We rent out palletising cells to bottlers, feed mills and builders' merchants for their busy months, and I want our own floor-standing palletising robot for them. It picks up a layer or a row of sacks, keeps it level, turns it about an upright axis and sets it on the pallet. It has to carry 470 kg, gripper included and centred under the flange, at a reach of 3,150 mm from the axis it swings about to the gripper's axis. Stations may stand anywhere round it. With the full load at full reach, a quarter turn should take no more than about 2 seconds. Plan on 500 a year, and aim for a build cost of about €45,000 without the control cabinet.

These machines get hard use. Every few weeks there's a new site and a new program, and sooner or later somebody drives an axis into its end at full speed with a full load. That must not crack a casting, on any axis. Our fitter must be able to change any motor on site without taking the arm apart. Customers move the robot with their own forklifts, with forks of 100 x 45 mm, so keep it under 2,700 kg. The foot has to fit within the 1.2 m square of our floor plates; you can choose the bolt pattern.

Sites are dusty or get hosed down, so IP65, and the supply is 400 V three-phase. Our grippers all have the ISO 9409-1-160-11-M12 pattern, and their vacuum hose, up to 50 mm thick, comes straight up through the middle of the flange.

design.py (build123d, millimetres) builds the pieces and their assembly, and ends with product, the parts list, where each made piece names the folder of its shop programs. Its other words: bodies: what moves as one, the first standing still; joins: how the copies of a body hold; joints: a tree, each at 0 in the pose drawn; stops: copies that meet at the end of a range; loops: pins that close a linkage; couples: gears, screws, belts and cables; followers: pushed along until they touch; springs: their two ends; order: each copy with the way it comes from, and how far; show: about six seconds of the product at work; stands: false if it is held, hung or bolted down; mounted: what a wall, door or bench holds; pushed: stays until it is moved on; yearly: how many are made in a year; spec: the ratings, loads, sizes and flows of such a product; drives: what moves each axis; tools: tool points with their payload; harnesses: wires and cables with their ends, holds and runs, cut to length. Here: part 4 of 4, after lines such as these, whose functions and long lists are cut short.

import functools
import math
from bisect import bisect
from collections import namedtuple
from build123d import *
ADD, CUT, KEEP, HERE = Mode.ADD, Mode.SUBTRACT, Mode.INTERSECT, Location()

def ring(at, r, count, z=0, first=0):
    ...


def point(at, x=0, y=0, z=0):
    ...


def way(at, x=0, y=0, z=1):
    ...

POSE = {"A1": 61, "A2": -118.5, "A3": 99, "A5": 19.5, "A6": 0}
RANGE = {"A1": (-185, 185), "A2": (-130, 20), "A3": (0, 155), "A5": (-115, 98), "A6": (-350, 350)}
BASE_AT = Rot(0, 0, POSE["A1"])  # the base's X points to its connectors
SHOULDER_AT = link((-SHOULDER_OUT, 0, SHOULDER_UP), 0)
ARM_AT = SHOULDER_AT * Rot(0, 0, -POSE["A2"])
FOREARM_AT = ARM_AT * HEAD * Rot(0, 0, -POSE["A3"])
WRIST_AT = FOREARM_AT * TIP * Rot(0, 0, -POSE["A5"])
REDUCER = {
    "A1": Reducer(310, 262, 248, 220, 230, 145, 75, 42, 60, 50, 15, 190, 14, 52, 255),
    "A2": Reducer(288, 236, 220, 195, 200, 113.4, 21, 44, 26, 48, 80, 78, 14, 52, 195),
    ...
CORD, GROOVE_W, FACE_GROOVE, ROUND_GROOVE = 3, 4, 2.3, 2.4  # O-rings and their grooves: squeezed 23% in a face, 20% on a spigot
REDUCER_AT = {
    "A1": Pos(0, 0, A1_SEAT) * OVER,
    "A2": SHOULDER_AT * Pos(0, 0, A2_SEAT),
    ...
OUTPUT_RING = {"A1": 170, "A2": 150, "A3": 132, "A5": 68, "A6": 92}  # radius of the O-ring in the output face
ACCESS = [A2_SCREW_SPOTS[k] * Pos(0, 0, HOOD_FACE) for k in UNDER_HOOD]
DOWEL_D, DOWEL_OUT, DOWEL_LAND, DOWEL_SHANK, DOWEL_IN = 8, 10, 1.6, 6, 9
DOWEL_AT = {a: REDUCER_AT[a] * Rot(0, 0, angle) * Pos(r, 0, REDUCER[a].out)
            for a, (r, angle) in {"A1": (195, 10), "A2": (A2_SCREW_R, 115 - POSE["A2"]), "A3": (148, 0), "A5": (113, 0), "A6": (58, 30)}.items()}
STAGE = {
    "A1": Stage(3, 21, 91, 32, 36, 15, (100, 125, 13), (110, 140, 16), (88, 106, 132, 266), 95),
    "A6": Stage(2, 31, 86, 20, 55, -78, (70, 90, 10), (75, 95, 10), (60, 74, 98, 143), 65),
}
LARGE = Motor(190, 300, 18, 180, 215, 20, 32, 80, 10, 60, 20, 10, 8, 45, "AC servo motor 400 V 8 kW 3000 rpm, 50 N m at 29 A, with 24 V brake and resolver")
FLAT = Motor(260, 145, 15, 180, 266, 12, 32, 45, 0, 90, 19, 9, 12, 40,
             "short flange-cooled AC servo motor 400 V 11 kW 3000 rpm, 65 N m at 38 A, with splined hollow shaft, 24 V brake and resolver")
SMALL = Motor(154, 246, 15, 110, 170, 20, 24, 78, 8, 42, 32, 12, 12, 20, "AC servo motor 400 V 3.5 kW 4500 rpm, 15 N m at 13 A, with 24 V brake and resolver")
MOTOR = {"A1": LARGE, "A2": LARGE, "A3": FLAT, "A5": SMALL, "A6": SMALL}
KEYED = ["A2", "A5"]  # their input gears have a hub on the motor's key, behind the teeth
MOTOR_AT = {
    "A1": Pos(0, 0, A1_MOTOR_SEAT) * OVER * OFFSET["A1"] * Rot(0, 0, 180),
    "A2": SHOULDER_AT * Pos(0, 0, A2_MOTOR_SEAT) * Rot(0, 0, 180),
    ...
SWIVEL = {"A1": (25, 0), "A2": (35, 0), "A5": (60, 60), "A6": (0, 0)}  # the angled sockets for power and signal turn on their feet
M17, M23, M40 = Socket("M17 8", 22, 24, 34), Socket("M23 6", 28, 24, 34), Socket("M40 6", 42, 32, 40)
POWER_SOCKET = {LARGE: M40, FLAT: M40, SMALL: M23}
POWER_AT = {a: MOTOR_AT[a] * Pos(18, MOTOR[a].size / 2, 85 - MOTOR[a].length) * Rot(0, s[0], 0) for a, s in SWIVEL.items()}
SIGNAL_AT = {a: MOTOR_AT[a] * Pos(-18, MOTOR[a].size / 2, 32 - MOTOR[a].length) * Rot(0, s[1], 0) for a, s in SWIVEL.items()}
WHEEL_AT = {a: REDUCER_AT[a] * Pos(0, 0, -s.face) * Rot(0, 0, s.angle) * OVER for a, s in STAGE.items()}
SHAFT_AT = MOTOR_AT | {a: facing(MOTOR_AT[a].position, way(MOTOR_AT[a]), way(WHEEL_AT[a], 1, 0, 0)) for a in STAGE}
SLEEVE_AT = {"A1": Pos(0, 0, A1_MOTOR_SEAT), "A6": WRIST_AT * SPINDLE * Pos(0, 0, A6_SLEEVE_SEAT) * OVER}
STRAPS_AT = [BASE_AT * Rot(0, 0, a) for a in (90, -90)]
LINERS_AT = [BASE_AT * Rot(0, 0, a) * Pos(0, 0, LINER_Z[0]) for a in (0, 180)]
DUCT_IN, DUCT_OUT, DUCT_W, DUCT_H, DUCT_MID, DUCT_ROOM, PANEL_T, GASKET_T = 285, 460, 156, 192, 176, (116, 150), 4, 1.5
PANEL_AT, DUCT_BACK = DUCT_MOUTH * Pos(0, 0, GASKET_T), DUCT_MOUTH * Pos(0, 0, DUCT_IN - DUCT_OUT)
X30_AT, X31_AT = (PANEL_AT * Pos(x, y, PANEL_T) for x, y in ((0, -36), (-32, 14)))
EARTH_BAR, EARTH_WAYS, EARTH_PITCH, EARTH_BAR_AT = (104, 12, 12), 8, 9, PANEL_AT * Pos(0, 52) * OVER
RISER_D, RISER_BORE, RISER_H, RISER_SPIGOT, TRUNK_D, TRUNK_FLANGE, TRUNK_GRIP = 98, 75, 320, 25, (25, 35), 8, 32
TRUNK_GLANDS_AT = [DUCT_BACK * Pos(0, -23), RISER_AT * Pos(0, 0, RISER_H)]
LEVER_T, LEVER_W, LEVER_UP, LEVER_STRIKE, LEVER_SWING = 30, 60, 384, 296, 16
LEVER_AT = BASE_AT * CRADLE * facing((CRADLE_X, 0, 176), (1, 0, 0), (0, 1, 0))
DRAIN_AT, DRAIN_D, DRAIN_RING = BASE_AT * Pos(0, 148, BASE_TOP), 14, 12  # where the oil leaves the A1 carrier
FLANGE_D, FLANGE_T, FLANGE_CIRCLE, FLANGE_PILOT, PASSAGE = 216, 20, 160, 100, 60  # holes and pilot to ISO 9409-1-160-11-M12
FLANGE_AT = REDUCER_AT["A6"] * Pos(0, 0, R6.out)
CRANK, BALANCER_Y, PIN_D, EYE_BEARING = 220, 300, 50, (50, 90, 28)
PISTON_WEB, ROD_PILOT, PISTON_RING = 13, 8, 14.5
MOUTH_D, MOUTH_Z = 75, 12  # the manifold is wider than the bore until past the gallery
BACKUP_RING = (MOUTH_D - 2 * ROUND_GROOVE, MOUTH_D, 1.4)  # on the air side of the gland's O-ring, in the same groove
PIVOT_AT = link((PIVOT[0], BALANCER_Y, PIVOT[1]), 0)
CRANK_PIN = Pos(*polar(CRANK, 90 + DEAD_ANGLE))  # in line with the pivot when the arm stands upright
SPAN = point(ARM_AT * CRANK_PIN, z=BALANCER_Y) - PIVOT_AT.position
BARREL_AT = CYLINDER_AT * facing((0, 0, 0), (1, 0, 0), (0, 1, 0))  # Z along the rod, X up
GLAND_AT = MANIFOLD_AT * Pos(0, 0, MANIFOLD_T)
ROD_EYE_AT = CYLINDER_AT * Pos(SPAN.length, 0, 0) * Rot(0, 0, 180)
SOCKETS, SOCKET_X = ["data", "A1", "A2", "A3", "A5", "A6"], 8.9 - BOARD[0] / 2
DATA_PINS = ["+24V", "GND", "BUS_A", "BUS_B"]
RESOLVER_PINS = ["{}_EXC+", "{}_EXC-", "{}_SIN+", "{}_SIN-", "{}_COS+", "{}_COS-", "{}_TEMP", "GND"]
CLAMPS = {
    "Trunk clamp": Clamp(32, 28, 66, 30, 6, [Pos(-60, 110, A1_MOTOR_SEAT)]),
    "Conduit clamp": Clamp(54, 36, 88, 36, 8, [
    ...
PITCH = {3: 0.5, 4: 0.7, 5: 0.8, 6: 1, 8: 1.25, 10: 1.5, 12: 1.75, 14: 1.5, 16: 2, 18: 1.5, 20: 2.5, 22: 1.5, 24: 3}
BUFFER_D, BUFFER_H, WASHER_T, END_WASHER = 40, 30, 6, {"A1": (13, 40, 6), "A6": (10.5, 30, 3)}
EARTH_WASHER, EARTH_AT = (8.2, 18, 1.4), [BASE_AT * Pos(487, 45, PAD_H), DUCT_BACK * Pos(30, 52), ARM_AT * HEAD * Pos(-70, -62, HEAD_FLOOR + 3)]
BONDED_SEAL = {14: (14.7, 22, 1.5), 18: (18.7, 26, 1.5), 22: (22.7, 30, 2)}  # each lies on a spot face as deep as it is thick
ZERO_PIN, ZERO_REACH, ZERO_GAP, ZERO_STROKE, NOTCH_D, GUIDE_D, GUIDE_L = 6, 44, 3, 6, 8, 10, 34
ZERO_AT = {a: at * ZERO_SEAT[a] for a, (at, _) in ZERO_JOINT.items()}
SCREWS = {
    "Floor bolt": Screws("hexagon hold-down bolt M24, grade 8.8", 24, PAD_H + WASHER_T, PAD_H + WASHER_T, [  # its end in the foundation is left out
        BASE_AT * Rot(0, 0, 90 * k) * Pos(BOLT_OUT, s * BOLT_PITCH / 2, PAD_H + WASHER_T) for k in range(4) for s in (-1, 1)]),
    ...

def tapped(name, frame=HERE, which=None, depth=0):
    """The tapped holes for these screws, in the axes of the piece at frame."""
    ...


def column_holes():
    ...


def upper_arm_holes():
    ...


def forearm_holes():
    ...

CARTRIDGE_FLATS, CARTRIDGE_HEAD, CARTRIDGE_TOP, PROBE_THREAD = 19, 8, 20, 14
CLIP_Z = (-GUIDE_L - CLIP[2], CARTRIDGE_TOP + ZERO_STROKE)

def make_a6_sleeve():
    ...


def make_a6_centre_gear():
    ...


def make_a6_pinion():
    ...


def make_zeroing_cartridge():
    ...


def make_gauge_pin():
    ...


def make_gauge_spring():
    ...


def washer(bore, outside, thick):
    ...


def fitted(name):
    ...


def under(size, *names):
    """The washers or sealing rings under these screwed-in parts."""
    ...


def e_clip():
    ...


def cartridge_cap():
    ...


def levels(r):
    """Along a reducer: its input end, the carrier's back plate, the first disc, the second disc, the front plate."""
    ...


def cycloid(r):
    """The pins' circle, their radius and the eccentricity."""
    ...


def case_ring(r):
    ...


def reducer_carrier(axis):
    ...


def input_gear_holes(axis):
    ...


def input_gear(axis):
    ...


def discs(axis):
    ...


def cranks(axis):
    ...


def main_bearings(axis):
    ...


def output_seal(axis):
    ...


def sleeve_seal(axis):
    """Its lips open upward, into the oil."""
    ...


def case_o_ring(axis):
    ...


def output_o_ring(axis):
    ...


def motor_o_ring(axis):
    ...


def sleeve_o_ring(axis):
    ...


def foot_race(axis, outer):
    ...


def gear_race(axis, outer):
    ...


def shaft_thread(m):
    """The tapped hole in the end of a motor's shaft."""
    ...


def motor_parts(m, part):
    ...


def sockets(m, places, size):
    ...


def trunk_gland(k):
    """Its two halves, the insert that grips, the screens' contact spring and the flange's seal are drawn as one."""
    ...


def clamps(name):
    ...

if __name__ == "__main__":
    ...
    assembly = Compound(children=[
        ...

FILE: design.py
        REDUCER_AT["A6"] * reducer_carrier("A6"),  # A6 reducer carrier-1
        REDUCER_AT["A6"] * input_gear("A6"),  # A6 input gear-1
        *discs("A6"),  # A6 cycloid disc
        *cranks("A6"),  # A6 crankshaft
        *main_bearings("A6"),  # A6 main bearing
        output_seal("A6"),  # A6 output seal-1
        case_o_ring("A6"),  # A6 case O-ring-1
        output_o_ring("A6"),  # A6 output O-ring-1
        motor_o_ring("A6"),  # A6 motor O-ring-1
        sleeve_o_ring("A6"),  # A6 sleeve O-ring-1
        sleeve_seal("A6"),  # A6 sleeve seal-1
        SLEEVE_AT["A6"] * make_a6_sleeve(),  # A6 sleeve-1
        WHEEL_AT["A6"] * make_a6_centre_gear(),  # A6 centre gear-1
        SHAFT_AT["A6"] * make_a6_pinion(),  # A6 pinion-1
        SHAFT_AT["A6"] * Pos(0, 0, SMALL.reach + 1) * washer(*END_WASHER["A6"]),  # A6 end washer-1
        *fitted("A6 pinion screw"),  # A6 pinion screw
        gear_race("A6", False),  # A6 gear bearing inner ring-1
        gear_race("A6", True),  # A6 gear bearing outer ring-1
        foot_race("A6", False),  # A6 input bearing inner ring-1
        foot_race("A6", True),  # A6 input bearing outer ring-1
        *motor_parts(LARGE, "housing"),  # Main motor housing
        *motor_parts(LARGE, "stator"),  # Main motor stator
        *motor_parts(LARGE, "rotor"),  # Main motor rotor
        *motor_parts(LARGE, "brake"),  # Main motor brake
        *motor_parts(LARGE, "resolver"),  # Main motor resolver
        *motor_parts(LARGE, "bearing"),  # Main motor bearing
        *sockets(LARGE, POWER_AT, M40),  # Main motor power socket
        *sockets(LARGE, SIGNAL_AT, M17),  # Main motor signal socket
        *motor_parts(FLAT, "housing"),  # Elbow motor housing
        *motor_parts(FLAT, "stator"),  # Elbow motor stator
        *motor_parts(FLAT, "rotor"),  # Elbow motor rotor
        *motor_parts(FLAT, "brake"),  # Elbow motor brake
        *motor_parts(FLAT, "resolver"),  # Elbow motor resolver
        *motor_parts(FLAT, "bearing"),  # Elbow motor bearing
        *motor_parts(SMALL, "housing"),  # Wrist motor housing
        *motor_parts(SMALL, "stator"),  # Wrist motor stator
        *motor_parts(SMALL, "rotor"),  # Wrist motor rotor
        *motor_parts(SMALL, "brake"),  # Wrist motor brake
        *motor_parts(SMALL, "resolver"),  # Wrist motor resolver
        *motor_parts(SMALL, "bearing"),  # Wrist motor bearing
        *sockets(SMALL, POWER_AT, M23),  # Wrist motor power socket
        *sockets(SMALL, SIGNAL_AT, M17),  # Wrist motor signal socket
        trunk_gland(0),  # Trunk gland-1
        trunk_gland(1),  # Riser gland-1
        *clamps("Trunk clamp"),  # Trunk clamp
        *clamps("Conduit clamp"),  # Conduit clamp
        *clamps("Cable clamp"),  # Cable clamp
        *under((25, 56, WASHER_T), "Floor bolt"),  # Floor washer
        *[at * make_zeroing_cartridge() for at in ZERO_AT.values()],  # Zeroing cartridge
        *[at * make_gauge_pin() for at in ZERO_AT.values()],  # Gauge pin
        *[at * Pos(0, 0, CARTRIDGE_HEAD) * make_gauge_spring() for at in ZERO_AT.values()],  # Gauge spring
        *[at * Pos(0, 0, z) * e_clip() for at in ZERO_AT.values() for z in CLIP_Z],  # Gauge clip
        *[at * cartridge_cap() for at in ZERO_AT.values()],  # Cartridge cap
        *fitted("Floor bolt"),  # Floor bolt
        *fitted("A1 case screw"),  # A1 case screw
        *fitted("A2 case screw"),  # A2 case screw
        *fitted("A3 case screw"),  # A3 case screw
        *fitted("A5 case screw"),  # A5 case screw
        *fitted("A6 case screw"),  # A6 case screw
        *fitted("A1 output screw"),  # A1 output screw
        *fitted("A2 output screw"),  # A2 output screw
        *fitted("A3 output screw"),  # A3 output screw
        *fitted("A5 output screw"),  # A5 output screw
        *fitted("A6 output screw"),  # A6 output screw
        *fitted("A1 motor screw"),  # A1 motor screw
        *fitted("A2 motor screw"),  # A2 motor screw
        *fitted("A3 motor screw"),  # A3 motor screw
        *fitted("A5 motor screw"),  # A5 motor screw
        *fitted("A6 motor screw"),  # A6 motor screw
        *fitted("A1 gear screw"),  # A1 gear screw
        *fitted("A6 gear screw"),  # A6 gear screw
        *fitted("Input gear screw"),  # Input gear screw
        *fitted("A3 pinion screw"),  # A3 pinion screw
        *fitted("A1 sleeve screw"),  # A1 sleeve screw
        *fitted("A6 sleeve screw"),  # A6 sleeve screw
        *fitted("Drum screw"),  # Drum screw
        *fitted("Seam screw"),  # Seam screw
        *fitted("Liner screw"),  # Liner screw
        *fitted("Panel screw"),  # Panel screw
        *fitted("Socket screw"),  # Socket screw
        *fitted("Earth screw"),  # Earth screw
        *fitted("Earth bar screw"),  # Earth bar screw
        *fitted("Cover screw"),  # Cover screw
        *fitted("Gear cover screw"),  # Gear cover screw
        *fitted("Lever pin"),  # Lever pin
        *fitted("Gland screw"),  # Gland screw
        *fitted("Barrel screw"),  # Barrel screw
        *fitted("Piston screw"),  # Piston screw
        *fitted("Rod stud"),  # Rod stud
        *fitted("Cap screw"),  # Cap screw
        *fitted("Crank pin screw"),  # Crank pin screw
        *fitted("Box screw"),  # Box screw
        *fitted("Board screw"),  # Board screw
        *fitted("Lid screw"),  # Lid screw
        *fitted("Trunk gland screw"),  # Trunk gland screw
        *fitted("Trunk clamp screw"),  # Trunk clamp screw
        *fitted("Conduit clamp screw"),  # Conduit clamp screw
        *fitted("Bracket screw"),  # Bracket screw
        *fitted("Arm clamp screw"),  # Arm clamp screw
        *fitted("Cable clamp screw"),  # Cable clamp screw
        *fitted("Blanking screw"),  # Blanking screw
        *fitted("A1 damper"),  # A1 damper
        *fitted("A2 damper"),  # A2 damper
        *fitted("Buffer"),  # Buffer
        *fitted("A3 damper"),  # A3 damper
        *fitted("Oil plug"),  # Oil plug
        *fitted("Gallery plug"),  # Gallery plug
        *fitted("Bursting disc"),  # Bursting disc
        *fitted("Accumulator"),  # Accumulator
        *fitted("Pressure gauge"),  # Pressure gauge
        *fitted("Fill valve"),  # Fill valve
        *fitted("Breather"),  # Breather
        *fitted("Cable gland"),  # Cable gland
    ])


# ================================================================ the product
ORANGE, BLACK = "#f57c18 paint", "black paint"
FAMILY = {LARGE: "Main motor", FLAT: "Elbow motor", SMALL: "Wrist motor"}
# For each axis: the bodies that carry its reducer's case, its carrier and its motor; 1 if the carrier turns about the reducer's +Z with the joint.
SIDES = {"A1": ("column", "base", "column", 1), "A2": ("column", "upper arm", "column", 1), "A3": ("forearm", "upper arm", "forearm", -1),
         "A5": ("forearm", "wrist", "wrist", -1), "A6": ("wrist", "flange", "wrist", 1)}
# Rated and peak N m, degrees a second: the motor's stall torque x the ratio x 0.82, and 2.5 times that. A3 is held to its reducer's rating:
# its motor, shut in and cooled by the forearm's iron, keeps 80% of its 65 N m, or 10.4 kN m, against 8.4 of weight and payload.
# A2 has the counterbalance besides; the 9.1 kN m left to it take 40 N m of the motor's 50 to hold. Lifts last about a second and draw on
# the peak, and half of each cycle is run empty.
RATINGS = {"A1": (8800, 22000, 84), "A2": (9400, 23500, 78), "A3": (9000, 22500, 73), "A5": (2150, 5400, 151), "A6": (1250, 3100, 177)}


def each(name, *which):
    return [f"{name}-{k}" for k in which or range(1, len(SCREWS[name].seats) + 1)]


def ones(*names):
    return [f"{name}-1" for name in names]


def motor_copy(axis, part):
    return f"{FAMILY[MOTOR[axis]]} {part}-{2 if axis in ('A2', 'A6') else 1}"


def gear_screw(axis):
    """The screw that keeps an input gear on its motor: its name and its copy."""
    return ("Input gear screw", KEYED.index(axis) + 1) if axis in KEYED else (f"{axis} pinion screw", 1)


def motor_still(axis):
    parts = ["housing", "stator", "brake", "resolver"] + (["power socket", "signal socket"] if axis in SWIVEL else [])
    return [motor_copy(axis, p) for p in parts] + each(f"{FAMILY[MOTOR[axis]]} bearing", *((3, 4) if axis in ("A2", "A6") else (1, 2)))


def made(material, finish, *names, **more):
    return {name: {"folder": name.lower().replace(" ", "_"), "material": material, "finish": finish, **more} for name in names}


def bought(name, finish, grams=None, material="steel", **more):
    return {"bought": name, "finish": finish, "material": material, **({"grams": round(grams)} if grams else {}), **more}


def nitrile_ring(r):
    return {"bought": f"ORING {2 * r - CORD:g}x{CORD}", "material": "rubber NBR"}


def female(holes):
    return [{"male": False, "d": h.tap, "pitch": PITCH[h.tap], "from": point(h.at), "to": point(h.at, z=-h.tap_depth)} for h in holes if h.tap]


def male(d, length, pitch=None):
    return [{"male": True, "d": d, "pitch": pitch or PITCH[d], "from": [0, 0, 0], "to": [0, 0, -length]}]


def probe_thread(outside):
    return {"male": outside, "d": PROBE_THREAD, "pitch": PITCH[PROBE_THREAD], "from": [0, 0, CARTRIDGE_HEAD], "to": [0, 0, CARTRIDGE_TOP + 3 * (not outside)]}


pieces = {
    **made("ductile iron", ORANGE, "Base", "Column", "Upper arm", "Forearm"),
    **made("aluminium A356", ORANGE, "Wrist housing"),
    **made("steel DC01", BLACK, "Front drum", "Rear drum", "Seam strap", "Pocket liner"),
    **made("aluminium 5052-H32", ORANGE, "Elbow cover"),
    **made("mild steel S235", ORANGE, "Gear cover"),
    **made("aluminium 5052-H32", BLACK, "Box lid"),
    **made("mild steel S235", BLACK, "Connector panel", "Conduit bracket"),
    **made("aluminium 6061-T6", BLACK, "Resolver box", "Cable riser"),
    **made("rubber NBR", "black rubber", "Panel gasket"),
    **made("foam", "black rubber", "Lid gasket"),
    **made("FR4", "green plastic", "Resolver board"),
    **made("structural steel S355", BLACK, "Rear eye", "Barrel", "Barrel flange", "Manifold", "Rod eye"),
    **made("steel C45", "blackened steel", "Pivot cap", "Centring bush", "A1 sleeve", "A6 sleeve"),
    **made("free-cutting steel 11SMnPb30", "blackened steel", "Zeroing cartridge", threads=[*male(12, 12), probe_thread(True)]),
    **made("tool steel O1", "steel", "Gauge pin"),
    **made("spring steel", "steel", "Gauge spring"),
    **made("ductile iron", "steel", "Piston"),
    **made("ductile iron", "blackened steel", "Gland", "Pivot spacer", "Eye spacer"),
    **made("hardened shaft steel", "chrome", "Piston rod"),
    **made("alloy steel 42CrMo4", "steel", "Pivot pin"),
    **made("alloy steel 42CrMo4", BLACK, "Stop lever"),
    **made("alloy steel 42CrMo4", "blackened steel", "Crank pin"),
    **made("alloy steel 42CrMo4", "nickel", "Tool flange"),
    **made("case-hardening steel 16MnCr5", "steel", "A1 centre gear", "A6 centre gear", "A1 pinion", "A6 pinion"),
    "Motor socket": bought("heavy-duty modular panel socket, size 24 B, 690 V, 9 pins 40 A, 16 pins 16 A and PE, IP65 with flange gasket", "grey paint", 620, "aluminium"),
    "Data socket": bought("M23 panel socket, 12 pins, IP67, with O-ring and nut", "nickel", 60, "brass", threads=male(25, 16, 1.5)),
    "Data socket nut": bought("M23 panel socket, 12 pins, IP67, with O-ring and nut", "nickel", 10, "brass", threads=[{"male": False, "d": 25, "pitch": 1.5, "from": [0, 0, 0], "to": [0, 0, 4]}]),
    "Earth washer": bought("toothed contact lock washer M8, {} x {} x {}".format(*EARTH_WASHER), "zinc steel", material="spring steel"),
    "Earth bar": bought(f"earth terminal bar, {EARTH_WAYS} ways of 1.5 to 16 mm2", "brass", material="brass"),
    "A5 output washer": {"bought": "ISO7089 M10", "finish": ORANGE},
    "Dowel": bought(f"diamond locating pin DIN 6321 C, {DOWEL_D} g6 x {DOWEL_OUT}, shank {DOWEL_SHANK}, hardened", "steel"),
    "Gauge clip": {"bought": "DIN6799 4"},
    "Cartridge cap": bought("protective screw cap M14x1.5", "nickel", material="brass", threads=[probe_thread(False)]),
    "Access plug": bought("push-in blanking plug 32", ORANGE, material="rubber EPDM"),
    **{name: bought("bonded seal M{}, {} x {} x {}, nitrile, 400 bar".format(d, *BONDED_SEAL[d]), "zinc steel")
       for name, d in (("Gauge and valve seal", 14), ("Gallery seal", 18), ("Accumulator seal", 22))},
    "Floor washer": bought("conical spring washer DIN 6796 24", "blackened steel"),
    **{f"{axis} end washer": bought("shaft end washer {} x {} x {}".format(*size), "steel") for axis, size in END_WASHER.items()},
    "Rod seal": bought("hydraulic rod seal 40 x 50 x 8, polyurethane u-cup, 400 bar", "blue plastic", material="rubber NBR"),
    "Rod wiper": bought("rod wiper seal 40 x 48 x 4", "black rubber", material="rubber NBR"),
    "Piston seal": bought("hydraulic piston seal 70 x 60 x 7, polyurethane u-cup, 400 bar", "blue plastic", material="rubber NBR"),
    "Gland O-ring": nitrile_ring(MOUTH_D / 2 - 1),
    "Gland back-up ring": bought("scarf-cut back-up ring {:g} x {} x {}".format(*BACKUP_RING), "white plastic", material="PTFE", flexible=True),
    "Piston O-ring": nitrile_ring(PISTON_RING),
    "Drain O-ring": nitrile_ring(DRAIN_RING),
    "Bellows": bought("rod bellows 90, cuffs 40 and 60, 90 to 520 long, with breather and two band clips", "black rubber", material="rubber NBR"),
    **{f"Eye bearing {side} ring": bought("sealed spherical roller bearing BS2-2210, 50 x 90 x 28", "steel", 350) for side in ("inner", "outer")},
    "Eye circlip": bought("bore circlip DIN 472 90 x 3, groove 93.5 x 3.15", "blackened steel", material="spring steel", flexible=True),
    **{name: bought(f"split flanged EMC cable gland for a bundle of {d}, IP66, with multi-hole insert, screen contact and seal", "aluminium", material="aluminium")
       for name, d in zip(("Trunk gland", "Riser gland"), TRUNK_D)},
    "Trunk clamp": bought("split cable clamp 32", "black plastic", material="PA6"),
    "Cable clamp": bought("split cable clamp 21", "aluminium", material="aluminium"),
    "Conduit clamp": bought("split conduit holder NW 40", BLACK, material="aluminium", threads=female(tapped("Arm clamp screw", CLAMPS["Conduit clamp"].places[2], (0, 1)))),
}
for name, holes in (("Column", column_holes), ("Upper arm", upper_arm_holes), ("Forearm", forearm_holes)):
    pieces[name]["threads"] = female([h for h in holes() if h.tap == 12])
LOOKS = {"Buffer": ("black rubber", 60, "rubber"), "A3 damper": (ORANGE, 300), "Accumulator": (BLACK, 9500), "Pressure gauge": ("chrome", 200),
         "Cable gland": ("nickel", 20, "brass"), "Oil plug": ("blackened steel",), "A1 damper": ("zinc steel", 600), "A2 damper": ("blackened steel", 400),
         "Lever pin": ("blackened steel",), "Breather": ("brass", 15, "brass")}
for name, s in SCREWS.items():
    if s.kind in ("ISO4762", "ISO4026", "ISO7380", "ROD"):
        painted = name in ("A3 case screw", "A3 output screw", "A2 output screw", "A5 output screw", "A6 case screw", "Cover screw", "Gear cover screw", "Arm clamp screw")
        pieces[name] = {"bought": f"{s.kind} M{s.d}x{s.length}", **({"finish": ORANGE} if painted else {})}
    elif s.kind:
        pieces[name] = bought(s.kind, *LOOKS.get(name, ("zinc steel",)), threads=male(s.d, s.length))
pieces["Floor bolt"]["hosted"] = True  # they go into plates that are anchored in the floor, not into a machine
for name in ("Drum screw", "Earth screw", "Earth bar screw", "A5 motor screw", "A6 motor screw"):
    pieces[name]["finish"] = "zinc steel"
for m, family in FAMILY.items():
    housing, stator, rotor = {LARGE: (0.2, 0.35, 0.31), FLAT: (0.42, 0.22, 0.22), SMALL: (0.22, 0.42, 0.22)}[m]  # the short motor has a thin ring of a stator between wide end shields
    for part, share, finish in (("housing", housing, "#262626 paint"), ("stator", stator, "copper"), ("rotor", rotor, "steel"), ("brake", 0.1, "zinc steel"), ("resolver", 0.01, "brass"), ("bearing", 0.005, "steel")):
        pieces[f"{family} {part}"] = bought(m.name, finish, 1000 * m.kg * share)
    pieces[f"{family} rotor"]["threads"] = female(shaft_thread(m))
    if m is not FLAT:
        pieces |= {f"{family} {part} socket": bought(m.name, "#262626 paint", 100) for part in ("power", "signal")}

ACCESS_PLUGS, A5_WASHERS = each("Access plug", *range(1, len(ACCESS) + 1)), [name.replace("screw", "washer") for name in each("A5 output screw")]
bodies = {
    "base": [],
    "column": [*ones("Column", "Pivot pin", "Eye bearing inner ring", "Resolver box", "Resolver board", "Lid gasket", "Box lid", "Cable riser", "Riser gland", "Trunk clamp"),
               *each("Pivot cap", 1, 2), *each("Pivot spacer", 1, 2), *each("Cap screw"), *each("Box screw"), *each("Board screw"), *each("Lid screw"), *each("Cable gland"),
               *each("Trunk gland screw", 5, 6, 7, 8), *each("Trunk clamp screw"), *each("Conduit clamp", 1, 2), *each("Conduit clamp screw", 1, 2, 3, 4), *each("A2 damper"),
               *each("Oil plug", 1, 3, 4)],
    "upper arm": [*ones("Upper arm", "Crank pin"), "Earth screw-3", "Earth washer-3", "Eye bearing inner ring-2", "Oil plug-5", *each("Crank pin screw"), *each("Conduit clamp", 3, 4),
                  *each("Arm clamp screw"), *each("A3 damper"), *each("Eye spacer", 1, 2), *each("Centring bush", 1, 2), *ACCESS_PLUGS],
    "forearm": ["Forearm-1", "Conduit bracket-1", *each("Bracket screw"), "Conduit clamp-5", *each("Conduit clamp screw", 5, 6), *each("Cable clamp", 1, 2, 4),
                *each("Cable clamp screw", 1, 2, 3, 4, 7, 8), *each("Oil plug", 6, 7, 10), *ones("Elbow cover", "Gear cover"), *each("Cover screw"), *each("Gear cover screw")],
    "wrist": ["Wrist housing-1", "Cable clamp-3", "Blanking screw-1", *each("Cable clamp screw", 5, 6), *each("Buffer"), *each("Oil plug", 8, 9), *A5_WASHERS],
    "flange": ["Tool flange-1"],
    "cylinder": [*ones("Rear eye", "Barrel", "Barrel flange", "Manifold", "Gland", "Rod seal", "Rod wiper", "Gland O-ring", "Gland back-up ring", "Bellows", "Eye bearing outer ring", "Eye circlip"),
                 *ones("Pressure gauge", "Fill valve", "Bursting disc", "Breather"), *each("Barrel screw"),
                 *each("Gland screw"), *each("Gallery plug"), *each("Accumulator"), *each("Gauge and valve seal", 1, 2), *each("Gallery seal", 1, 2, 3), *each("Accumulator seal", 1, 2)],
    "piston": [*ones("Piston rod", "Piston", "Piston seal", "Piston O-ring", "Piston screw", "Rod stud", "Rod eye"), "Eye bearing outer ring-2", "Eye circlip-2"],
    "stop lever": ["Stop lever-1"],
}


def hinge(name, on, moves, at, sense=1, **more):
    return {"name": name, "type": "hinge", "on": on, "moves": moves, "at": at.position, "axis": way(at) * sense, **more}


def travel(axis, sense):
    """An axis's range, measured from the pose as drawn."""
    return sorted(sense * (end - POSE[axis]) for end in RANGE[axis])


def rod_travel(angle):
    return (point(SHOULDER_AT * Rot(0, 0, -angle) * CRANK_PIN, z=BALANCER_Y) - PIVOT_AT.position).length - SPAN.length


joints = [
    hinge("A1", "base", "column", REDUCER_AT["A1"], -1, range=travel("A1", -1)),
    hinge("A2", "column", "upper arm", REDUCER_AT["A2"], range=travel("A2", -1)),
    hinge("A3", "upper arm", "forearm", REDUCER_AT["A3"], range=travel("A3", -1)),
    hinge("A5", "forearm", "wrist", REDUCER_AT["A5"], -1, range=travel("A5", -1)),
    hinge("A6", "wrist", "flange", REDUCER_AT["A6"], range=travel("A6", 1)),
    hinge("balancer pivot", "column", "cylinder", PIVOT_AT),
    {"name": "balancer stroke", "type": "slide", "on": "cylinder", "moves": "piston", "at": GLAND_AT.position, "axis": way(BARREL_AT),
     "range": [math.floor(rod_travel(-90)), math.ceil(rod_travel(RANGE["A2"][1]))]},
    hinge("trailing stop", "base", "stop lever", LEVER_AT * Pos(0, 0, LEVER_T / 2), range=[-2 * LEVER_SWING, 0]),
]
joins = [
    ["Barrel flange-1", "Barrel-1", "weld"], ["Manifold-1", "Barrel-1", "weld"],
    ["Eye bearing outer ring-1", "Rear eye-1", "press"], ["Eye bearing outer ring-2", "Rod eye-1", "press"],
    ["Bellows-1", "Gland-1", "clamp"],  # its other cuff is clipped to the rod and goes with it; it is listed with the cylinder alone
    ["Cable riser-1", "A1 sleeve-1", "glue"],  # with retaining compound, which also seals
    *([strap, "Front drum-1", "weld"] for strap in each("Seam strap", 1, 2)),
    *([plug, "Upper arm-1", "press"] for plug in ACCESS_PLUGS + each("Centring bush", 1, 2)),
]
springs = []
for k, ((axis, at), body) in enumerate(zip(ZERO_AT.items(), ("column", "upper arm", "forearm", "forearm")), 1):
    pin = f"{axis} gauge pin"
    bodies[body] += [f"{name}-{k}" for name in ("Zeroing cartridge", "Gauge spring", "Cartridge cap")]
    bodies[pin] = [f"Gauge pin-{k}", *each("Gauge clip", 2 * k - 1, 2 * k)]
    joints.append({"name": pin, "type": "slide", "on": body, "moves": pin, "at": at.position, "axis": -way(at), "range": [0, ZERO_STROKE]})
    springs.append({"copy": f"Gauge spring-{k}", "from": [body, point(at, z=CARTRIDGE_HEAD)], "to": [pin, point(at, z=CLIP_Z[1])]})
couples, drives, UNIT, DOWEL = [], [], {}, {axis: f"Dowel-{k}" for k, axis in enumerate(DOWEL_AT, 1)}
joins += [[pin, holder, "press"] for pin, holder in zip(DOWEL.values(), ones("Base", "Upper arm", "Upper arm", "Wrist housing", "Tool flange"))]
for axis, (case, carrier, mount, sense) in SIDES.items():
    r, at = REDUCER[axis], REDUCER_AT[axis]
    ratio = r.pins * (r.orbit - r.sun) / r.sun + (mount == case)
    title = f"{'hollow ' if axis in STAGE else ''}cycloidal reducer {2 * r.rim}, {ratio:.1f} to 1, {RATINGS[axis][0]} N m"
    shares = {"reducer case": 0.3, "reducer carrier": 0.36, "cycloid disc": 0.07, "main bearing": 0.025, "crankshaft": 0, "input gear": 0}  # 0: as drawn
    shares |= {f"input bearing {side} ring": 0 for side in ("inner", "outer") if axis in STAGE}
    pieces |= {f"{axis} {part}": bought(title, "steel", 1000 * r.kg * share) for part, share in shares.items()}
    seals = ["output seal"] + ["sleeve seal"] * (axis in STAGE)
    pieces |= {f"{axis} {part}": bought(title, "brown rubber", material="rubber FKM") for part in seals}
    pieces |= {f"{axis} {part} O-ring": nitrile_ring(radius) for part, radius in (("case", case_ring(r)), ("output", OUTPUT_RING[axis]), ("motor", MOTOR[axis].spigot / 2 - 1))}
    pieces[f"{axis} reducer case"]["finish"] = "blackened steel" if axis in ("A1", "A2") else ORANGE
    pieces[f"{axis} reducer carrier"]["threads"] = female(tapped(f"{axis} output screw", at))
    pieces[f"{axis} input gear"]["threads"] = female(input_gear_holes(axis))
    UNIT[axis] = [*ones(*(f"{axis} {part}" for part in [*shares, *seals] if axis in STAGE or part != "input gear")), f"{axis} cycloid disc-2", f"{axis} main bearing-2", *each(f"{axis} crankshaft", 2, 3)]
    bodies[case] += [*ones(f"{axis} reducer case", f"{axis} output seal", f"{axis} case O-ring"), *each(f"{axis} main bearing", 1, 2), *each(f"{axis} case screw")]
    bodies[carrier] += [*ones(f"{axis} reducer carrier", f"{axis} output O-ring"), DOWEL[axis], *each(f"{axis} output screw")]
    bodies[mount] += [*motor_still(axis), f"{axis} motor O-ring-1", *each(f"{axis} motor screw")]
    rotor, sun = f"{axis} rotor", f"{axis} input gear-1"
    bodies[rotor] = [motor_copy(axis, "rotor")]
    joints.append(hinge(rotor, mount, rotor, MOTOR_AT[axis] * Pos(0, 0, -10), sense * round(way(at).dot(way(MOTOR_AT[axis])))))
    for k, place in enumerate(ring(at, r.orbit, 3, levels(r)[1]), 1):
        crank = f"{axis} crank {k}"
        bodies[crank] = [f"{axis} crankshaft-{k}"]
        joints.append(hinge(crank, carrier, crank, place, sense))
        couples.append({"follows": crank, "drive": f"{axis} centre gear" if axis in STAGE else rotor, "ratio": -r.pins / ratio, "between": [*bodies[crank], sun], "unit": True})
    for k, side in ((1, 1), (2, -1)):  # a disc rides on all three crankshafts; it is hinged on the first
        wheel = f"{axis} disc {k}"
        bodies[wheel] = [f"{axis} cycloid disc-{k}"]
        joints.append(hinge(wheel, f"{axis} crank 1", wheel, at * Pos(r.orbit + side * cycloid(r)[2], 0, levels(r)[1 + k]), sense))
        couples.append({"follows": wheel, "drive": axis, "ratio": r.pins, "between": [*bodies[wheel], f"{axis} reducer case-1"], "unit": True})
    if axis in STAGE:
        s, wheel = STAGE[axis], f"{axis} centre gear"
        pieces |= {f"{axis} gear bearing {side} ring": bought("deep groove ball bearing {} x {} x {}".format(*s.bearing), "steel") for side in ("inner", "outer")}
        pieces[f"{axis} sleeve O-ring"] = nitrile_ring(s.sleeve[1] / 2 - 1)
        bodies[wheel] = [sun, *ones(wheel, f"{axis} gear bearing outer ring", f"{axis} input bearing inner ring"), *each(f"{axis} gear screw")]
        bodies[rotor] += ones(f"{axis} pinion", f"{axis} end washer", f"{axis} pinion screw")
        bodies[mount] += [*ones(f"{axis} sleeve", f"{axis} sleeve O-ring", f"{axis} gear bearing inner ring"), *each(f"{axis} sleeve screw")]
        bodies[carrier] += ones(f"{axis} sleeve seal", f"{axis} input bearing outer ring")
        joins += [[f"{axis} gear bearing outer ring-1", f"{wheel}-1", "press"], [f"{axis} input bearing inner ring-1", sun, "press"],
                  [f"{axis} input bearing outer ring-1", f"{axis} reducer carrier-1", "press"]]
        joints.append(hinge(wheel, mount, wheel, at * Pos(0, 0, -s.face), sense))
        couples += [{"follows": wheel, "drive": axis, "ratio": ratio, "between": [sun, f"{axis} crankshaft-1"], "unit": True},
                    {"follows": rotor, "drive": wheel, "ratio": -s.wheel / s.pinion, "between": ones(f"{axis} pinion", wheel)}]
    else:
        bodies[rotor] += [sun, *each(*gear_screw(axis))]
        couples.append({"follows": rotor, "drive": axis, "ratio": ratio, "between": [sun, f"{axis} crankshaft-1"], "unit": True})
    drives.append({"joint": axis, "by": [motor_copy(axis, "stator"), motor_copy(axis, "rotor")], **dict(zip(("rated", "peak", "speed"), RATINGS[axis])), "brake": True})


# ---------------------------------------------------------------- order of assembly
def put(copies, out=None, far=150):
    return {"put": [copies] if isinstance(copies, str) else copies, **({"from": Vector(out), "travel": far} if out is not None else {})}


def screw(name, *which, far=0, then=None):
    """Steps that drive these screws, one for each way they come from; then: the move that brings them over their holes."""
    s, ways = SCREWS[name], {}
    for k in which or range(1, len(s.seats) + 1):
        ways.setdefault(tuple(round(v, 5) + 0 for v in way(s.seats[k - 1])), []).append(f"{name}-{k}")
    far = far or s.length + 5
    return [put(copies, out, far) if then is None else {"put": copies, "path": [Vector(out) * far, then]} for out, copies in ways.items()]


def bolt_down(k):
    out = way(BASE_AT * Rot(0, 0, 90 * k), 1, 0, 0) * 300
    return [{"put": each("Floor washer", 2 * k + 1, 2 * k + 2), "path": [UP * 20, out]}, *screw("Floor bolt", 2 * k + 1, 2 * k + 2, then=out)]


def group(name, steps_aside, out, far):
    return [{"group": name, "steps": steps_aside}, put("@" + name, out, far)]


def press_dowel(axis):
    """While the link is still bare, and lies on the press's table."""
    return put(DOWEL[axis], -way(DOWEL_AT[axis]), 30)


def fit_reducer(axis):
    """Its O-rings are stuck into their grooves with grease."""
    out = way(REDUCER_AT[axis])
    aside = [put(UNIT[axis]), put(f"{axis} case O-ring-1", -out), put(f"{axis} output O-ring-1", out)]
    if axis in STAGE:
        aside += [put(f"{axis} centre gear-1", -out), *screw(f"{axis} gear screw"), put(ones(f"{axis} gear bearing inner ring", f"{axis} gear bearing outer ring"), -out)]
    return group(f"{axis} reducer", aside, out, 300)

def fit_motor(axis):
    shaft = way(MOTOR_AT[axis])
    aside, before = [put([*motor_still(axis), motor_copy(axis, "rotor")]), put(f"{axis} motor O-ring-1", shaft)], []
    if axis in STAGE:
        aside += [put(f"{axis} pinion-1", shaft), put(f"{axis} end washer-1", shaft), *screw(f"{axis} pinion screw")]
        before = [*group(f"{axis} sleeve", [put(f"{axis} sleeve-1"), put(f"{axis} sleeve O-ring-1", shaft, 300)], -shaft, 300), *screw(f"{axis} sleeve screw")]
    else:
        aside += [put(f"{axis} input gear-1", shaft), *screw(*gear_screw(axis))]
    far = 600 if axis in STAGE else 320
    return [*before, *group(f"{axis} motor", aside, -shaft, far), *screw(f"{axis} motor screw", far=far)]


def fit_clamp(name, k, screws=None, *which):
    return [put(f"{name}-{k}", way(CLAMPS[name].places[k - 1]), 80), *screw(screws or f"{name} screw", *(which or (2 * k - 1, 2 * k)))]


def fit_cartridge(axis):
    k, out, side = list(ZERO_AT).index(axis) + 1, way(ZERO_AT[axis]), way(ZERO_AT[axis], -1, 0, 0)
    aside = [put(f"Zeroing cartridge-{k}"), put(f"Gauge pin-{k}", out, 80), put(f"Gauge clip-{2 * k - 1}", side, 15), put(f"Gauge spring-{k}", out, 30),
             put(f"Gauge clip-{2 * k}", side, 15), put(f"Cartridge cap-{k}", out, 30)]
    return group(f"{axis} cartridge", aside, out, 60)


def fit_ports(seal, *names):
    """The manifold's fittings, each on its bonded seal."""
    places = [at for name in names for at in SCREWS[name].seats]
    return [*(put(f"{seal}-{k}", way(at), 20) for k, at in enumerate(places, 1)), *(step for name in names for step in screw(name))]


UP, DOWN, FAR, NEAR, REAR, ALONG = Vector(0, 0, 1), Vector(0, 0, -1), Vector(0, 1, 0), Vector(0, -1, 0), way(PANEL_AT), way(BARREL_AT)
order = [  # the base stands on trestles until it is bolted down
    put("Base-1"), press_dowel("A1"), *({"put": [f"Pocket liner-{k}"], "path": [UP * 112, way(at, 0, 1, 0) * 400]} for k, at in enumerate(LINERS_AT, 1)), *screw("Liner screw"),
    *screw("A1 damper"), put("Stop lever-1", -REAR, 60), *screw("Lever pin"), *screw("Oil plug", 2),
    *group("column", [put("Column-1"), *fit_reducer("A1"), *screw("A1 case screw", far=250), put("Drain O-ring-1", DOWN)], UP, 300),
    *screw("A1 output screw"), *fit_motor("A1"), put("Cable riser-1", UP),
    *fit_reducer("A2"), *screw("A2 case screw"), *screw("Oil plug", 1, 3, 4), *fit_motor("A2"), *screw("A2 damper"), *fit_cartridge("A1"),
    *group("resolver box", [put("Resolver box-1"), *screw("Cable gland"), put("Resolver board-1", UP), *screw("Board screw")], (1, 0, 0), 250), *screw("Box screw"),
    *group("upper arm", [put("Upper arm-1"), put(each("Centring bush", 1, 2), NEAR, 40), press_dowel("A2"), press_dowel("A3")], FAR, 300),
    *screw("A2 output screw", far=320), put(ACCESS_PLUGS, FAR, 20), *screw("A3 damper"), *fit_cartridge("A2"), *screw("Oil plug", 5),
    *group("forearm", [put("Forearm-1"), *fit_reducer("A3"), *screw("A3 case screw"), *fit_reducer("A5"), *screw("A5 case screw"), *screw("Oil plug", 6, 7, 10),
                       put("Gear cover-1", FAR), *screw("Gear cover screw"), *fit_cartridge("A3"), *fit_cartridge("A5"), put("Conduit bracket-1", FAR), *screw("Bracket screw")], NEAR, 300),
    *screw("A3 output screw"), put("Earth washer-3", FAR), *screw("Earth screw", 3, far=150), *fit_motor("A3"),
    *group("wrist", [put("Wrist housing-1"), press_dowel("A5"), *fit_reducer("A6"), *screw("A6 case screw"), *group("tool flange", [put("Tool flange-1"), press_dowel("A6")], DOWN, 150),
                     *screw("A6 output screw"), *screw("Buffer"), *screw("Oil plug", 8, 9), *screw("Blanking screw")], NEAR, 350),
    put(A5_WASHERS, NEAR), *screw("A5 output screw"), *fit_motor("A5"), *fit_motor("A6"),
    put("Earth washer-1", UP), *screw("Earth screw", 1), put("Earth washer-2", REAR, 250), *screw("Earth screw", 2, far=250), put("Panel gasket-1", REAR),
    # The cable set is laid here. Its base end, still without sockets, is drawn down through arm, riser and duct; the split glands and clamps then close round it.
    put("Riser gland-1", UP, 40), *screw("Trunk gland screw", 5, 6, 7, 8, far=300, then=NEAR * 600), put("Trunk gland-1", REAR, 250), *screw("Trunk gland screw", 1, 2, 3, 4, far=250),
    put("Trunk clamp-1", UP, 80), *screw("Trunk clamp screw", far=600, then=NEAR * 700),
    *fit_clamp("Conduit clamp", 5, None, 5, 6), *(step for k in range(1, 5) for step in fit_clamp("Cable clamp", k)),
    put("Conduit clamp-3", way(ARM_AT, -1, 0, 0), 200), {"put": ["Conduit clamp-4"], "path": [way(ARM_AT, 1, 0, 0) * 250, FAR * 200]}, *screw("Arm clamp screw"),
    {"group": "counterbalance", "steps": [
        put("Barrel-1"), put("Barrel flange-1", -ALONG), put("Manifold-1", ALONG),
        *group("rear eye", [put("Rear eye-1"), put(ones("Eye bearing inner ring", "Eye bearing outer ring"), FAR), put("Eye circlip-1", FAR), *screw("Breather")], -ALONG, 50), *screw("Barrel screw"),
        *group("rod", [
            put("Piston rod-1"), *group("gland", [put("Gland-1"), put("Rod seal-1", -ALONG), put("Rod wiper-1", ALONG), put("Gland back-up ring-1", -ALONG), put("Gland O-ring-1", -ALONG)], -ALONG, 450),
            *group("piston", [put("Piston-1"), put("Piston O-ring-1", ALONG), put("Piston seal-1", -ALONG)], -ALONG, 50), *screw("Piston screw")], ALONG, 450),
        *screw("Gland screw"), put("Bellows-1", ALONG, 250),
        *fit_ports("Gallery seal", "Gallery plug", "Bursting disc"), *fit_ports("Accumulator seal", "Accumulator"), *fit_ports("Gauge and valve seal", "Pressure gauge", "Fill valve"),
        put("Pivot spacer-1", NEAR)]},
    {"put": ["@counterbalance"], "path": [(18, 0, -20), FAR * 500]},
    {"group": "rod eye", "steps": [put("Rod eye-1"), put("Rod stud-1", -ALONG, 60), put(["Eye bearing inner ring-2", "Eye bearing outer ring-2"], FAR),
                                   put("Eye circlip-2", FAR), put("Eye spacer-1", NEAR), put("Eye spacer-2", FAR)]},
    {"put": ["@rod eye"], "path": [ALONG * 32, way(BARREL_AT, -1, 0, 0) * 180, FAR * 400]},  # it is held in the fork while the rod is turned on to its stud
    put("Pivot pin-1", NEAR, 600), put("Pivot cap-1", NEAR), *screw("Cap screw", 1),
    put("Pivot spacer-2", FAR), put("Pivot cap-2", FAR), *screw("Cap screw", 2), put("Crank pin-1", FAR, 260), *screw("Crank pin screw"),
    put("Conduit clamp-1", FAR, 250), *screw("Conduit clamp screw", 1, 2, far=28, then=way(CLAMPS["Conduit clamp"].places[0], 1, 0, 0) * 300), *fit_clamp("Conduit clamp", 2),
    *group("panel", [put("Connector panel-1"), put("Motor socket-1", REAR), *screw("Socket screw"), put("Data socket-1", REAR), put("Data socket nut-1", -REAR),
                     put("Earth bar-1", -REAR), *screw("Earth bar screw")], REAR, 100), *screw("Panel screw"),
    put("Lid gasket-1", UP, 40), put("Box lid-1", UP, 40), *screw("Lid screw"), put("Elbow cover-1", NEAR), *screw("Cover screw"),
    *group("front drum", [put("Front drum-1"), *(put(f"Seam strap-{k}", way(at, -1, 0, 0)) for k, at in enumerate(STRAPS_AT, 1))], -REAR, 500),
    put("Rear drum-1", REAR, 500), *screw("Drum screw"), *screw("Seam screw"), *(step for k in range(4) for step in bolt_down(k)),
]

# The cabinet is left out: it holds the mains fuses, the five servo drives, their brake outputs and the two-channel stop circuit that cuts them.
#   400 V three-phase from the drives, through X30: at 1.7 N m/A, 29 A to each of the A1 and A2 motors and 31 A to A3, on 40 A contacts,
#   10 mm2 cores and M40 plugs; 13 A to A5 and A6, on 16 A contacts, 2.5 mm2 and M23 plugs. Peaks of 2.5 times that last a second.
#   24 V from the brake outputs, through X30 and the same cables and plugs: 1 A to each brake.
#   24 V, 0.5 A, through X31 and the data cable to the resolver board, which makes 9 V for its five exciters and 3.3 V for its logic.
#   Each motor's resolver and winding sensor reach the board by a screened cable of their own, whose screen ends in its gland; the board
#   reports by RS-485 through X31.
#   Earth: from the leading PE contact of X30 to a bar on the panel, and from there, a wire to each way, to the base, the upper arm and
#   each motor, which bond column, forearm and wrist. The site's conductor has a screw in the base's foot.
# Each motor has one round screened servo cable, whose jacket its plug seals and grips, and whose screen ends in the plug and in the riser's
# gland. Along the A1 axis the trunk twists 250 degrees a metre, more than such jackets bear: between the two glands, inside the castings,
# the cores go on unbroken without them, in one tinned copper braid that the glands earth.
# The tails in the duct lie in a loop, so that the panel comes off by 250 with all its wires on.
def on(at, *points):
    return [point(at, *p) for p in points]


def held(name, k):
    at = CLAMPS[name].places[k - 1]
    return {"by": f"{name}-{k}", "after": f"{name}-{k}", "at": point(at, z=CLAMPS[name].height), "along": way(at, 1, 0, 0)}


def breakout(at, where, along):
    return {"at": point(at, *where), "along": way(at, *along)}


def sleeved(*via):
    return {"via": list(via), "cover": "sleeve"}


def coupling(part, side, mate):
    """One half of the pair of plugs in which a lead of the A3 motor ends, under the forearm's hand hole."""
    at, out = {"power": ((362, -1, 31), (0.54, 0.42, 0.72)), "signal": ((425, 5, 30), (0.2, 0.4, 0.9))}[part]
    return {"body": "forearm", "by": socket_size("A3", part).plug, "at": point(FOREARM_AT, *at), "out": way(FOREARM_AT, *out) * side, "mates": mate}


def socket_size(axis, part):
    return POWER_SOCKET[MOTOR[axis]] if part == "power" else M17


def plugged(axis, part, at):
    s = socket_size(axis, part)
    return {"on": motor_copy(axis, f"{part} socket"), "by": s.plug, "at": point(at, 0, s.up, s.out), "out": way(at)}


def bar_ways(ways):
    spots = {str(k): point(EARTH_BAR_AT, EARTH_PITCH * (k - (EARTH_WAYS + 1) / 2), 0, EARTH_BAR[2]) for k in ways}
    return {"on": "Earth bar-1", "by": "ferrule", "at": sum(spots.values(), Vector()) / len(spots), "out": -REAR, "pins": spots}


PLUGS = {"power": POWER_AT, "signal": SIGNAL_AT}
ends = {
    "X30": {"on": "Connector panel-1", "drawn": "Motor socket-1", "by": "heavy-duty 26", "amps": 40, "mm2": 10, "at": point(X30_AT, 20, 0, -PANEL_T - 12), "out": -REAR, "fitted_in_place": True},
    "X31": {"on": "Connector panel-1", "drawn": "Data socket-1", "by": "M23 12", "at": point(X31_AT, z=-PANEL_T - 12), "out": -REAR, "fitted_in_place": True},
    **{f"{name} board": {"board": "Resolver board-1", "ref": f"J{k}", "fitted_in_place": True, "keyed": "each is held in line with its socket by its gland"}
       for k, name in enumerate(SOCKETS, 1)},
    "bar": bar_ways(range(1, 7)),
    "arm earth": {"on": "Earth screw-3", "by": "ring M8", "at": EARTH_AT[2].position, "out": way(ARM_AT, -1, 0, 0), "row": FAR},
    "jackets": {"body": "column", "by": "strip", **breakout(TRUNK_GLANDS_AT[1], (0, 0, -25), (0, 0, 1))},
    **{f"A3 {part}": coupling(part, 1, f"A3 {part} lead.coupling") for part in PLUGS},
    **{f"{axis} {part}": plugged(axis, part, at) for part, places in PLUGS.items() for axis, at in places.items()},
}
holds = {
    **{name: {"by": gland, "after": gland, "at": point(at, z=TRUNK_GRIP / 2), "along": way(at)} for name, gland, at in zip(("base", "riser"), ones("Trunk gland", "Riser gland"), TRUNK_GLANDS_AT)},
    "deck": held("Trunk clamp", 1),
    **{name: held("Conduit clamp", k) for k, name in enumerate(("tail", "shoulder", "root", "head", "elbow"), 1)},
    **{name: held("Cable clamp", k) for k, name in enumerate(("forearm", "tip", "wrist", "hand hole"), 1)},
    **{f"{name} gland": {"by": f"Cable gland-{k}", "at": point(at, z=10), "along": way(at)} for k, (name, at) in enumerate(zip(SOCKETS, SCREWS["Cable gland"].seats), 1)},
    "to A2": breakout(HERE, (-200, 45, 820), (0, -0.15, 1)), "to A1": breakout(HERE, (-20, 110, 634), (1, 0, 0)), "to box": breakout(HERE, (262, 80, 636), (1, 0, 0)),
    "to A6": breakout(WRIST_AT, (232, -62, 25), (0, 0, -1)),
}
CONDUIT = "conduit 40"
runs = [
    {"via": ["base", 440, *on(BASE_AT, (380, -4, 135), (425, 0, 180), (380, 8, 225), (335, 18, 180), (380, 22, 135)), "X30"], "cover": "ties"},
    ["base", 420, *on(BASE_AT, (380, -22, 140), (425, -26, 185), (380, -32, 232), (337, -40, 195), (378, -40, 162)), "X31"],
    {"via": ["base", 420, *on(BASE_AT, (365, 25, 165), (405, 42, 140), (365, 48, 112), (330, 48, 160), (365, 35, 218), (410, 0, 228)), "bar"], "cover": "ties"},
    {"via": ["base", 1010, *on(BASE_AT, (110, 0, 158)), (0, 0, 290), (0, 0, 450), (0, 0, 700), "jackets"], "cover": "grey braid"},
    ["jackets", 41, "riser"], sleeved("riser", 490, (-90, 15, 1068), (-185, 25, 970), "to A2", 280, "deck", 40, "to A1", 286, "to box"),
    ["to A1", 142, "A1 power"], ["to box", 205, (200, 78, 680), "A1 signal"],
    ["riser", 570, (-100, -40, 1055), (-230, -80, 1015), (-330, -85, 950), "A2 power"],
    ["to A2", 670, (-190, -45, 965), (-235, -86, 1020), (-340, -85, 965), (-490, -85, 885), (-520, -160, 915), "A2 signal"],
    *(["to box", length, f"{name} gland", 57, f"{name} board"] for name, length in zip(SOCKETS, (255, 238, 228, 215, 210, 210))),
    {"via": ["to box", 318, (360, 120, 640), (400, 215, 640), "tail", 427, (250, 412, 642), "shoulder"], "cover": CONDUIT},
    {"via": ["shoulder", 1010, (-270, 420, 665), (-465, 410, 805), (-485, 395, 1040), "root", 885, *on(ARM_AT, (600, 50, 350), (900, 88, 330)), "head"], "cover": CONDUIT},
    ["head", 220, "arm earth"],
    {"via": ["head", 860, (0, 365, 2065), (-40, 480, 2140), (-80, 540, 2280), (-135, 460, 2430), "elbow"], "cover": CONDUIT},
    ["elbow", 340, *on(FOREARM_AT, (305, 220, 190), (415, 228, 145)), "hand hole", 111, "A3 power"], ["hand hole", 130, "A3 signal"],
    sleeved("elbow", 375, *on(FOREARM_AT, (320, 190, 198), (440, 140, 192)), "forearm", 310, "tip", 560, *on(WRIST_AT, (0, 15, 240), (170, -35, 215)), "wrist"),
    sleeved("wrist", 51, "to A6"),
    ["to A6", 172, *on(WRIST_AT, (225, -48, -70)), "A6 power"], ["to A6", 280, *on(WRIST_AT, (232, -62, -80), (226, -10, -132)), "A6 signal"],
    ["to A6", 302, *on(WRIST_AT, (204, -25, -70), (196, 8, -145)), "A5 power"],
    ["to A6", 388, *on(WRIST_AT, (192, -10, -70), (178, 40, -170), (135, 55, -245)), "A5 signal"],
]
cables = [{"kind": "4x0.25 screened twisted-pair robot cable", "d": 6, "from": "X31", "to": "data board",
           "cores": [[net, str(k), str(k), colour, amps] for k, (net, colour, amps) in enumerate(zip(DATA_PINS, ("red", "blue", "white", "yellow"), (0.5, 0.5, 0.05, 0.05)), 1)]}]
POWER = {"A1": (29, 10), "A2": (29, 10), "A3": (31, 10), "A5": (13, 2.5), "A6": (13, 2.5)}  # amps, mm2; in the full trunk the cores bear 32 and 13.7 A
JACKET, BRAKE_CORE = {10: 14, 6: 11.5, 2.5: 9}, 0.75  # a servo cable's diameter by its cores
PINS = {M40: ("U", "V", "W", "+", "-", "PE"), M23: ("1", "2", "6", "4", "5", "PE")}  # in the standard 5 + PE inserts


def servo_cores(axis):
    """Net, pin at the motor, colour and amps of the phases, the brake pair and the earth."""
    nets = [f"{axis} {name}" for name in ("U", "V", "W", "brake+", "brake-")] + ["PE"]
    return list(zip(nets, PINS[socket_size(axis, "power")], ("brown", "black", "grey", "red", "blue", "green-yellow"), [POWER[axis][0]] * 3 + [1, 1, 0]))


def servo_cable(axis, mm2, start, end, first_pin=0):
    return {"kind": f"4x{mm2}+2x{BRAKE_CORE} screened PTFE servo robot cable 600 V", "d": JACKET[mm2], "from": start, "to": end,
            "cores": [[net, str(first_pin + k) if first_pin else pin, pin, colour + f" {BRAKE_CORE} mm2" * ("brake" in net), amps] for k, (net, pin, colour, amps) in enumerate(servo_cores(axis))]}


def core(mm2, colour="green-yellow"):
    return f"{mm2} mm2 flex PTFE 600 V {colour}"


wires = [["PE", "bar.6", "arm earth.1", core(6)]]
for n, (axis, (_, mm2)) in enumerate(POWER.items()):
    sources = [f"X30.{3 * n + k}" for k in (1, 2, 3)] + [f"X30.{3 * len(POWER) + 2 * n + k}" for k in (1, 2)] + [f"bar.{n + 1}"]
    wires += [[net, source, f"jackets.{6 * n + k}", core(BRAKE_CORE if "brake" in net else mm2, colour), amps]
              for k, (source, (net, _, colour, amps)) in enumerate(zip(sources, servo_cores(axis)), 1)]
    cables += [servo_cable(axis, mm2, "jackets", f"{axis} power", 6 * n + 1),
               {"kind": "8x0.25 screened twisted-pair robot cable", "d": 6.8, "from": f"{axis} board", "to": f"{axis} signal",
                "cores": [[net.format(axis), str(k), str(k), colour, 0.035]
                          for k, (net, colour) in enumerate(zip(RESOLVER_PINS, ("white", "brown", "green", "yellow", "grey", "pink", "blue", "red")), 1)]}]
harnesses = [{"name": "Cable set", "after": "Panel gasket-1", "ends": ends, "holds": holds, "runs": runs, "cables": cables, "wires": wires}]
for name, after, k, end, length, way_round in (
        ("Socket", "Earth bar screw-2", 7, {"on": "Motor socket-1", "by": "ferrule", "at": point(X30_AT, 48, 10, -PANEL_T - 12), "out": -REAR}, 110, [(418, 35, 190)]),
        ("Base", "Earth screw-2", 8, {"on": "Earth screw-2", "by": "ring M8", "at": EARTH_AT[1].position, "out": way(DUCT_BACK, -1, 0, 0), "row": REAR}, 440,
         [(305, -35, 222), (335, -48, 125), (405, -48, 125), (400, -15, 238)])):
    harnesses.append({"name": f"{name} earth lead", "after": after, "ends": {"start": end, "bar": bar_ways([k])},
                      "runs": [["start", length, *on(BASE_AT, *way_round), "bar"]], "wires": [["PE", "start.1", f"bar.{k}", core(10)]]})
for part, length, way_round, z, cable in (
        ("power", 380, [(196, 23, -7), (220, 43, -77), (237, 8, -125), (274, -49, -99)], 20, servo_cable("A3", 6, "coupling", "motor")),
        ("signal", 370, [(250, 60, -50), (360, 20, -75)], -48, next(c for c in cables if c["to"] == "A3 signal") | {"from": "coupling", "to": "motor"})):
    motor = {"on": motor_copy("A3", "housing"), "by": "mould", "at": point(FOREARM_AT, FLAT.size / 2, 0, z), "out": way(FOREARM_AT, 1, 0, 0)}
    harnesses.append({"name": f"A3 {part} lead", "after": "@A3 motor", "ends": {"motor": motor, "coupling": coupling(part, -1, f"Cable set.A3 {part}")},
                      "runs": [["motor", length, *on(FOREARM_AT, *way_round), "coupling"]], "cables": [cable]})


product = {
    "name": "Five-axis palletizing robot, 470 kg",
    "yearly": 500,
    "pieces": pieces,
    "bodies": bodies,
    "joins": joins,
    "joints": joints,
    "loops": [{"between": ["piston", "upper arm"], "at": ROD_EYE_AT.position, "axis": FAR}],
    "couples": couples,
    "springs": springs,
    "stops": [{"joint": "trailing stop", "at": at, "between": ["Stop lever-1", f"A1 damper-{k}"]} for k, at in ((1, 0), (2, -2 * LEVER_SWING))],
    "followers": [{"joint": "trailing stop", "between": ["Stop lever-1", "Column-1"], "pushed": True}],
    "drives": drives,
    "tools": [{"on": "Tool flange-1", "at": point(FLANGE_AT, z=FLANGE_T), "payload_kg": 470}],
    "harnesses": harnesses,
    "order": order,
    "show": [{"move": {"A1": a1, "A2": a2, "A3": a3, "A5": -a2 - a3, "A6": a6}, "seconds": seconds}
             for a1, a2, a3, a6, seconds in ((0, -75, 5, 0, 1.4), (0, -35, 5, 0, 0.8), (100, -35, 5, 180, 1.4), (100, -85, 35, 180, 1), (0, 0, 0, 0, 1.8))],
    "stands": False,
    "mounted": ["Base-1", *each("Floor bolt")],
    "spec": {"grams": 2370000, "volts": 400, "ip": 65, "loads": [{"in": "Barrel-1", "bar": 315}], "mates": [["Tool flange-1", "PCD 160"]]},
}
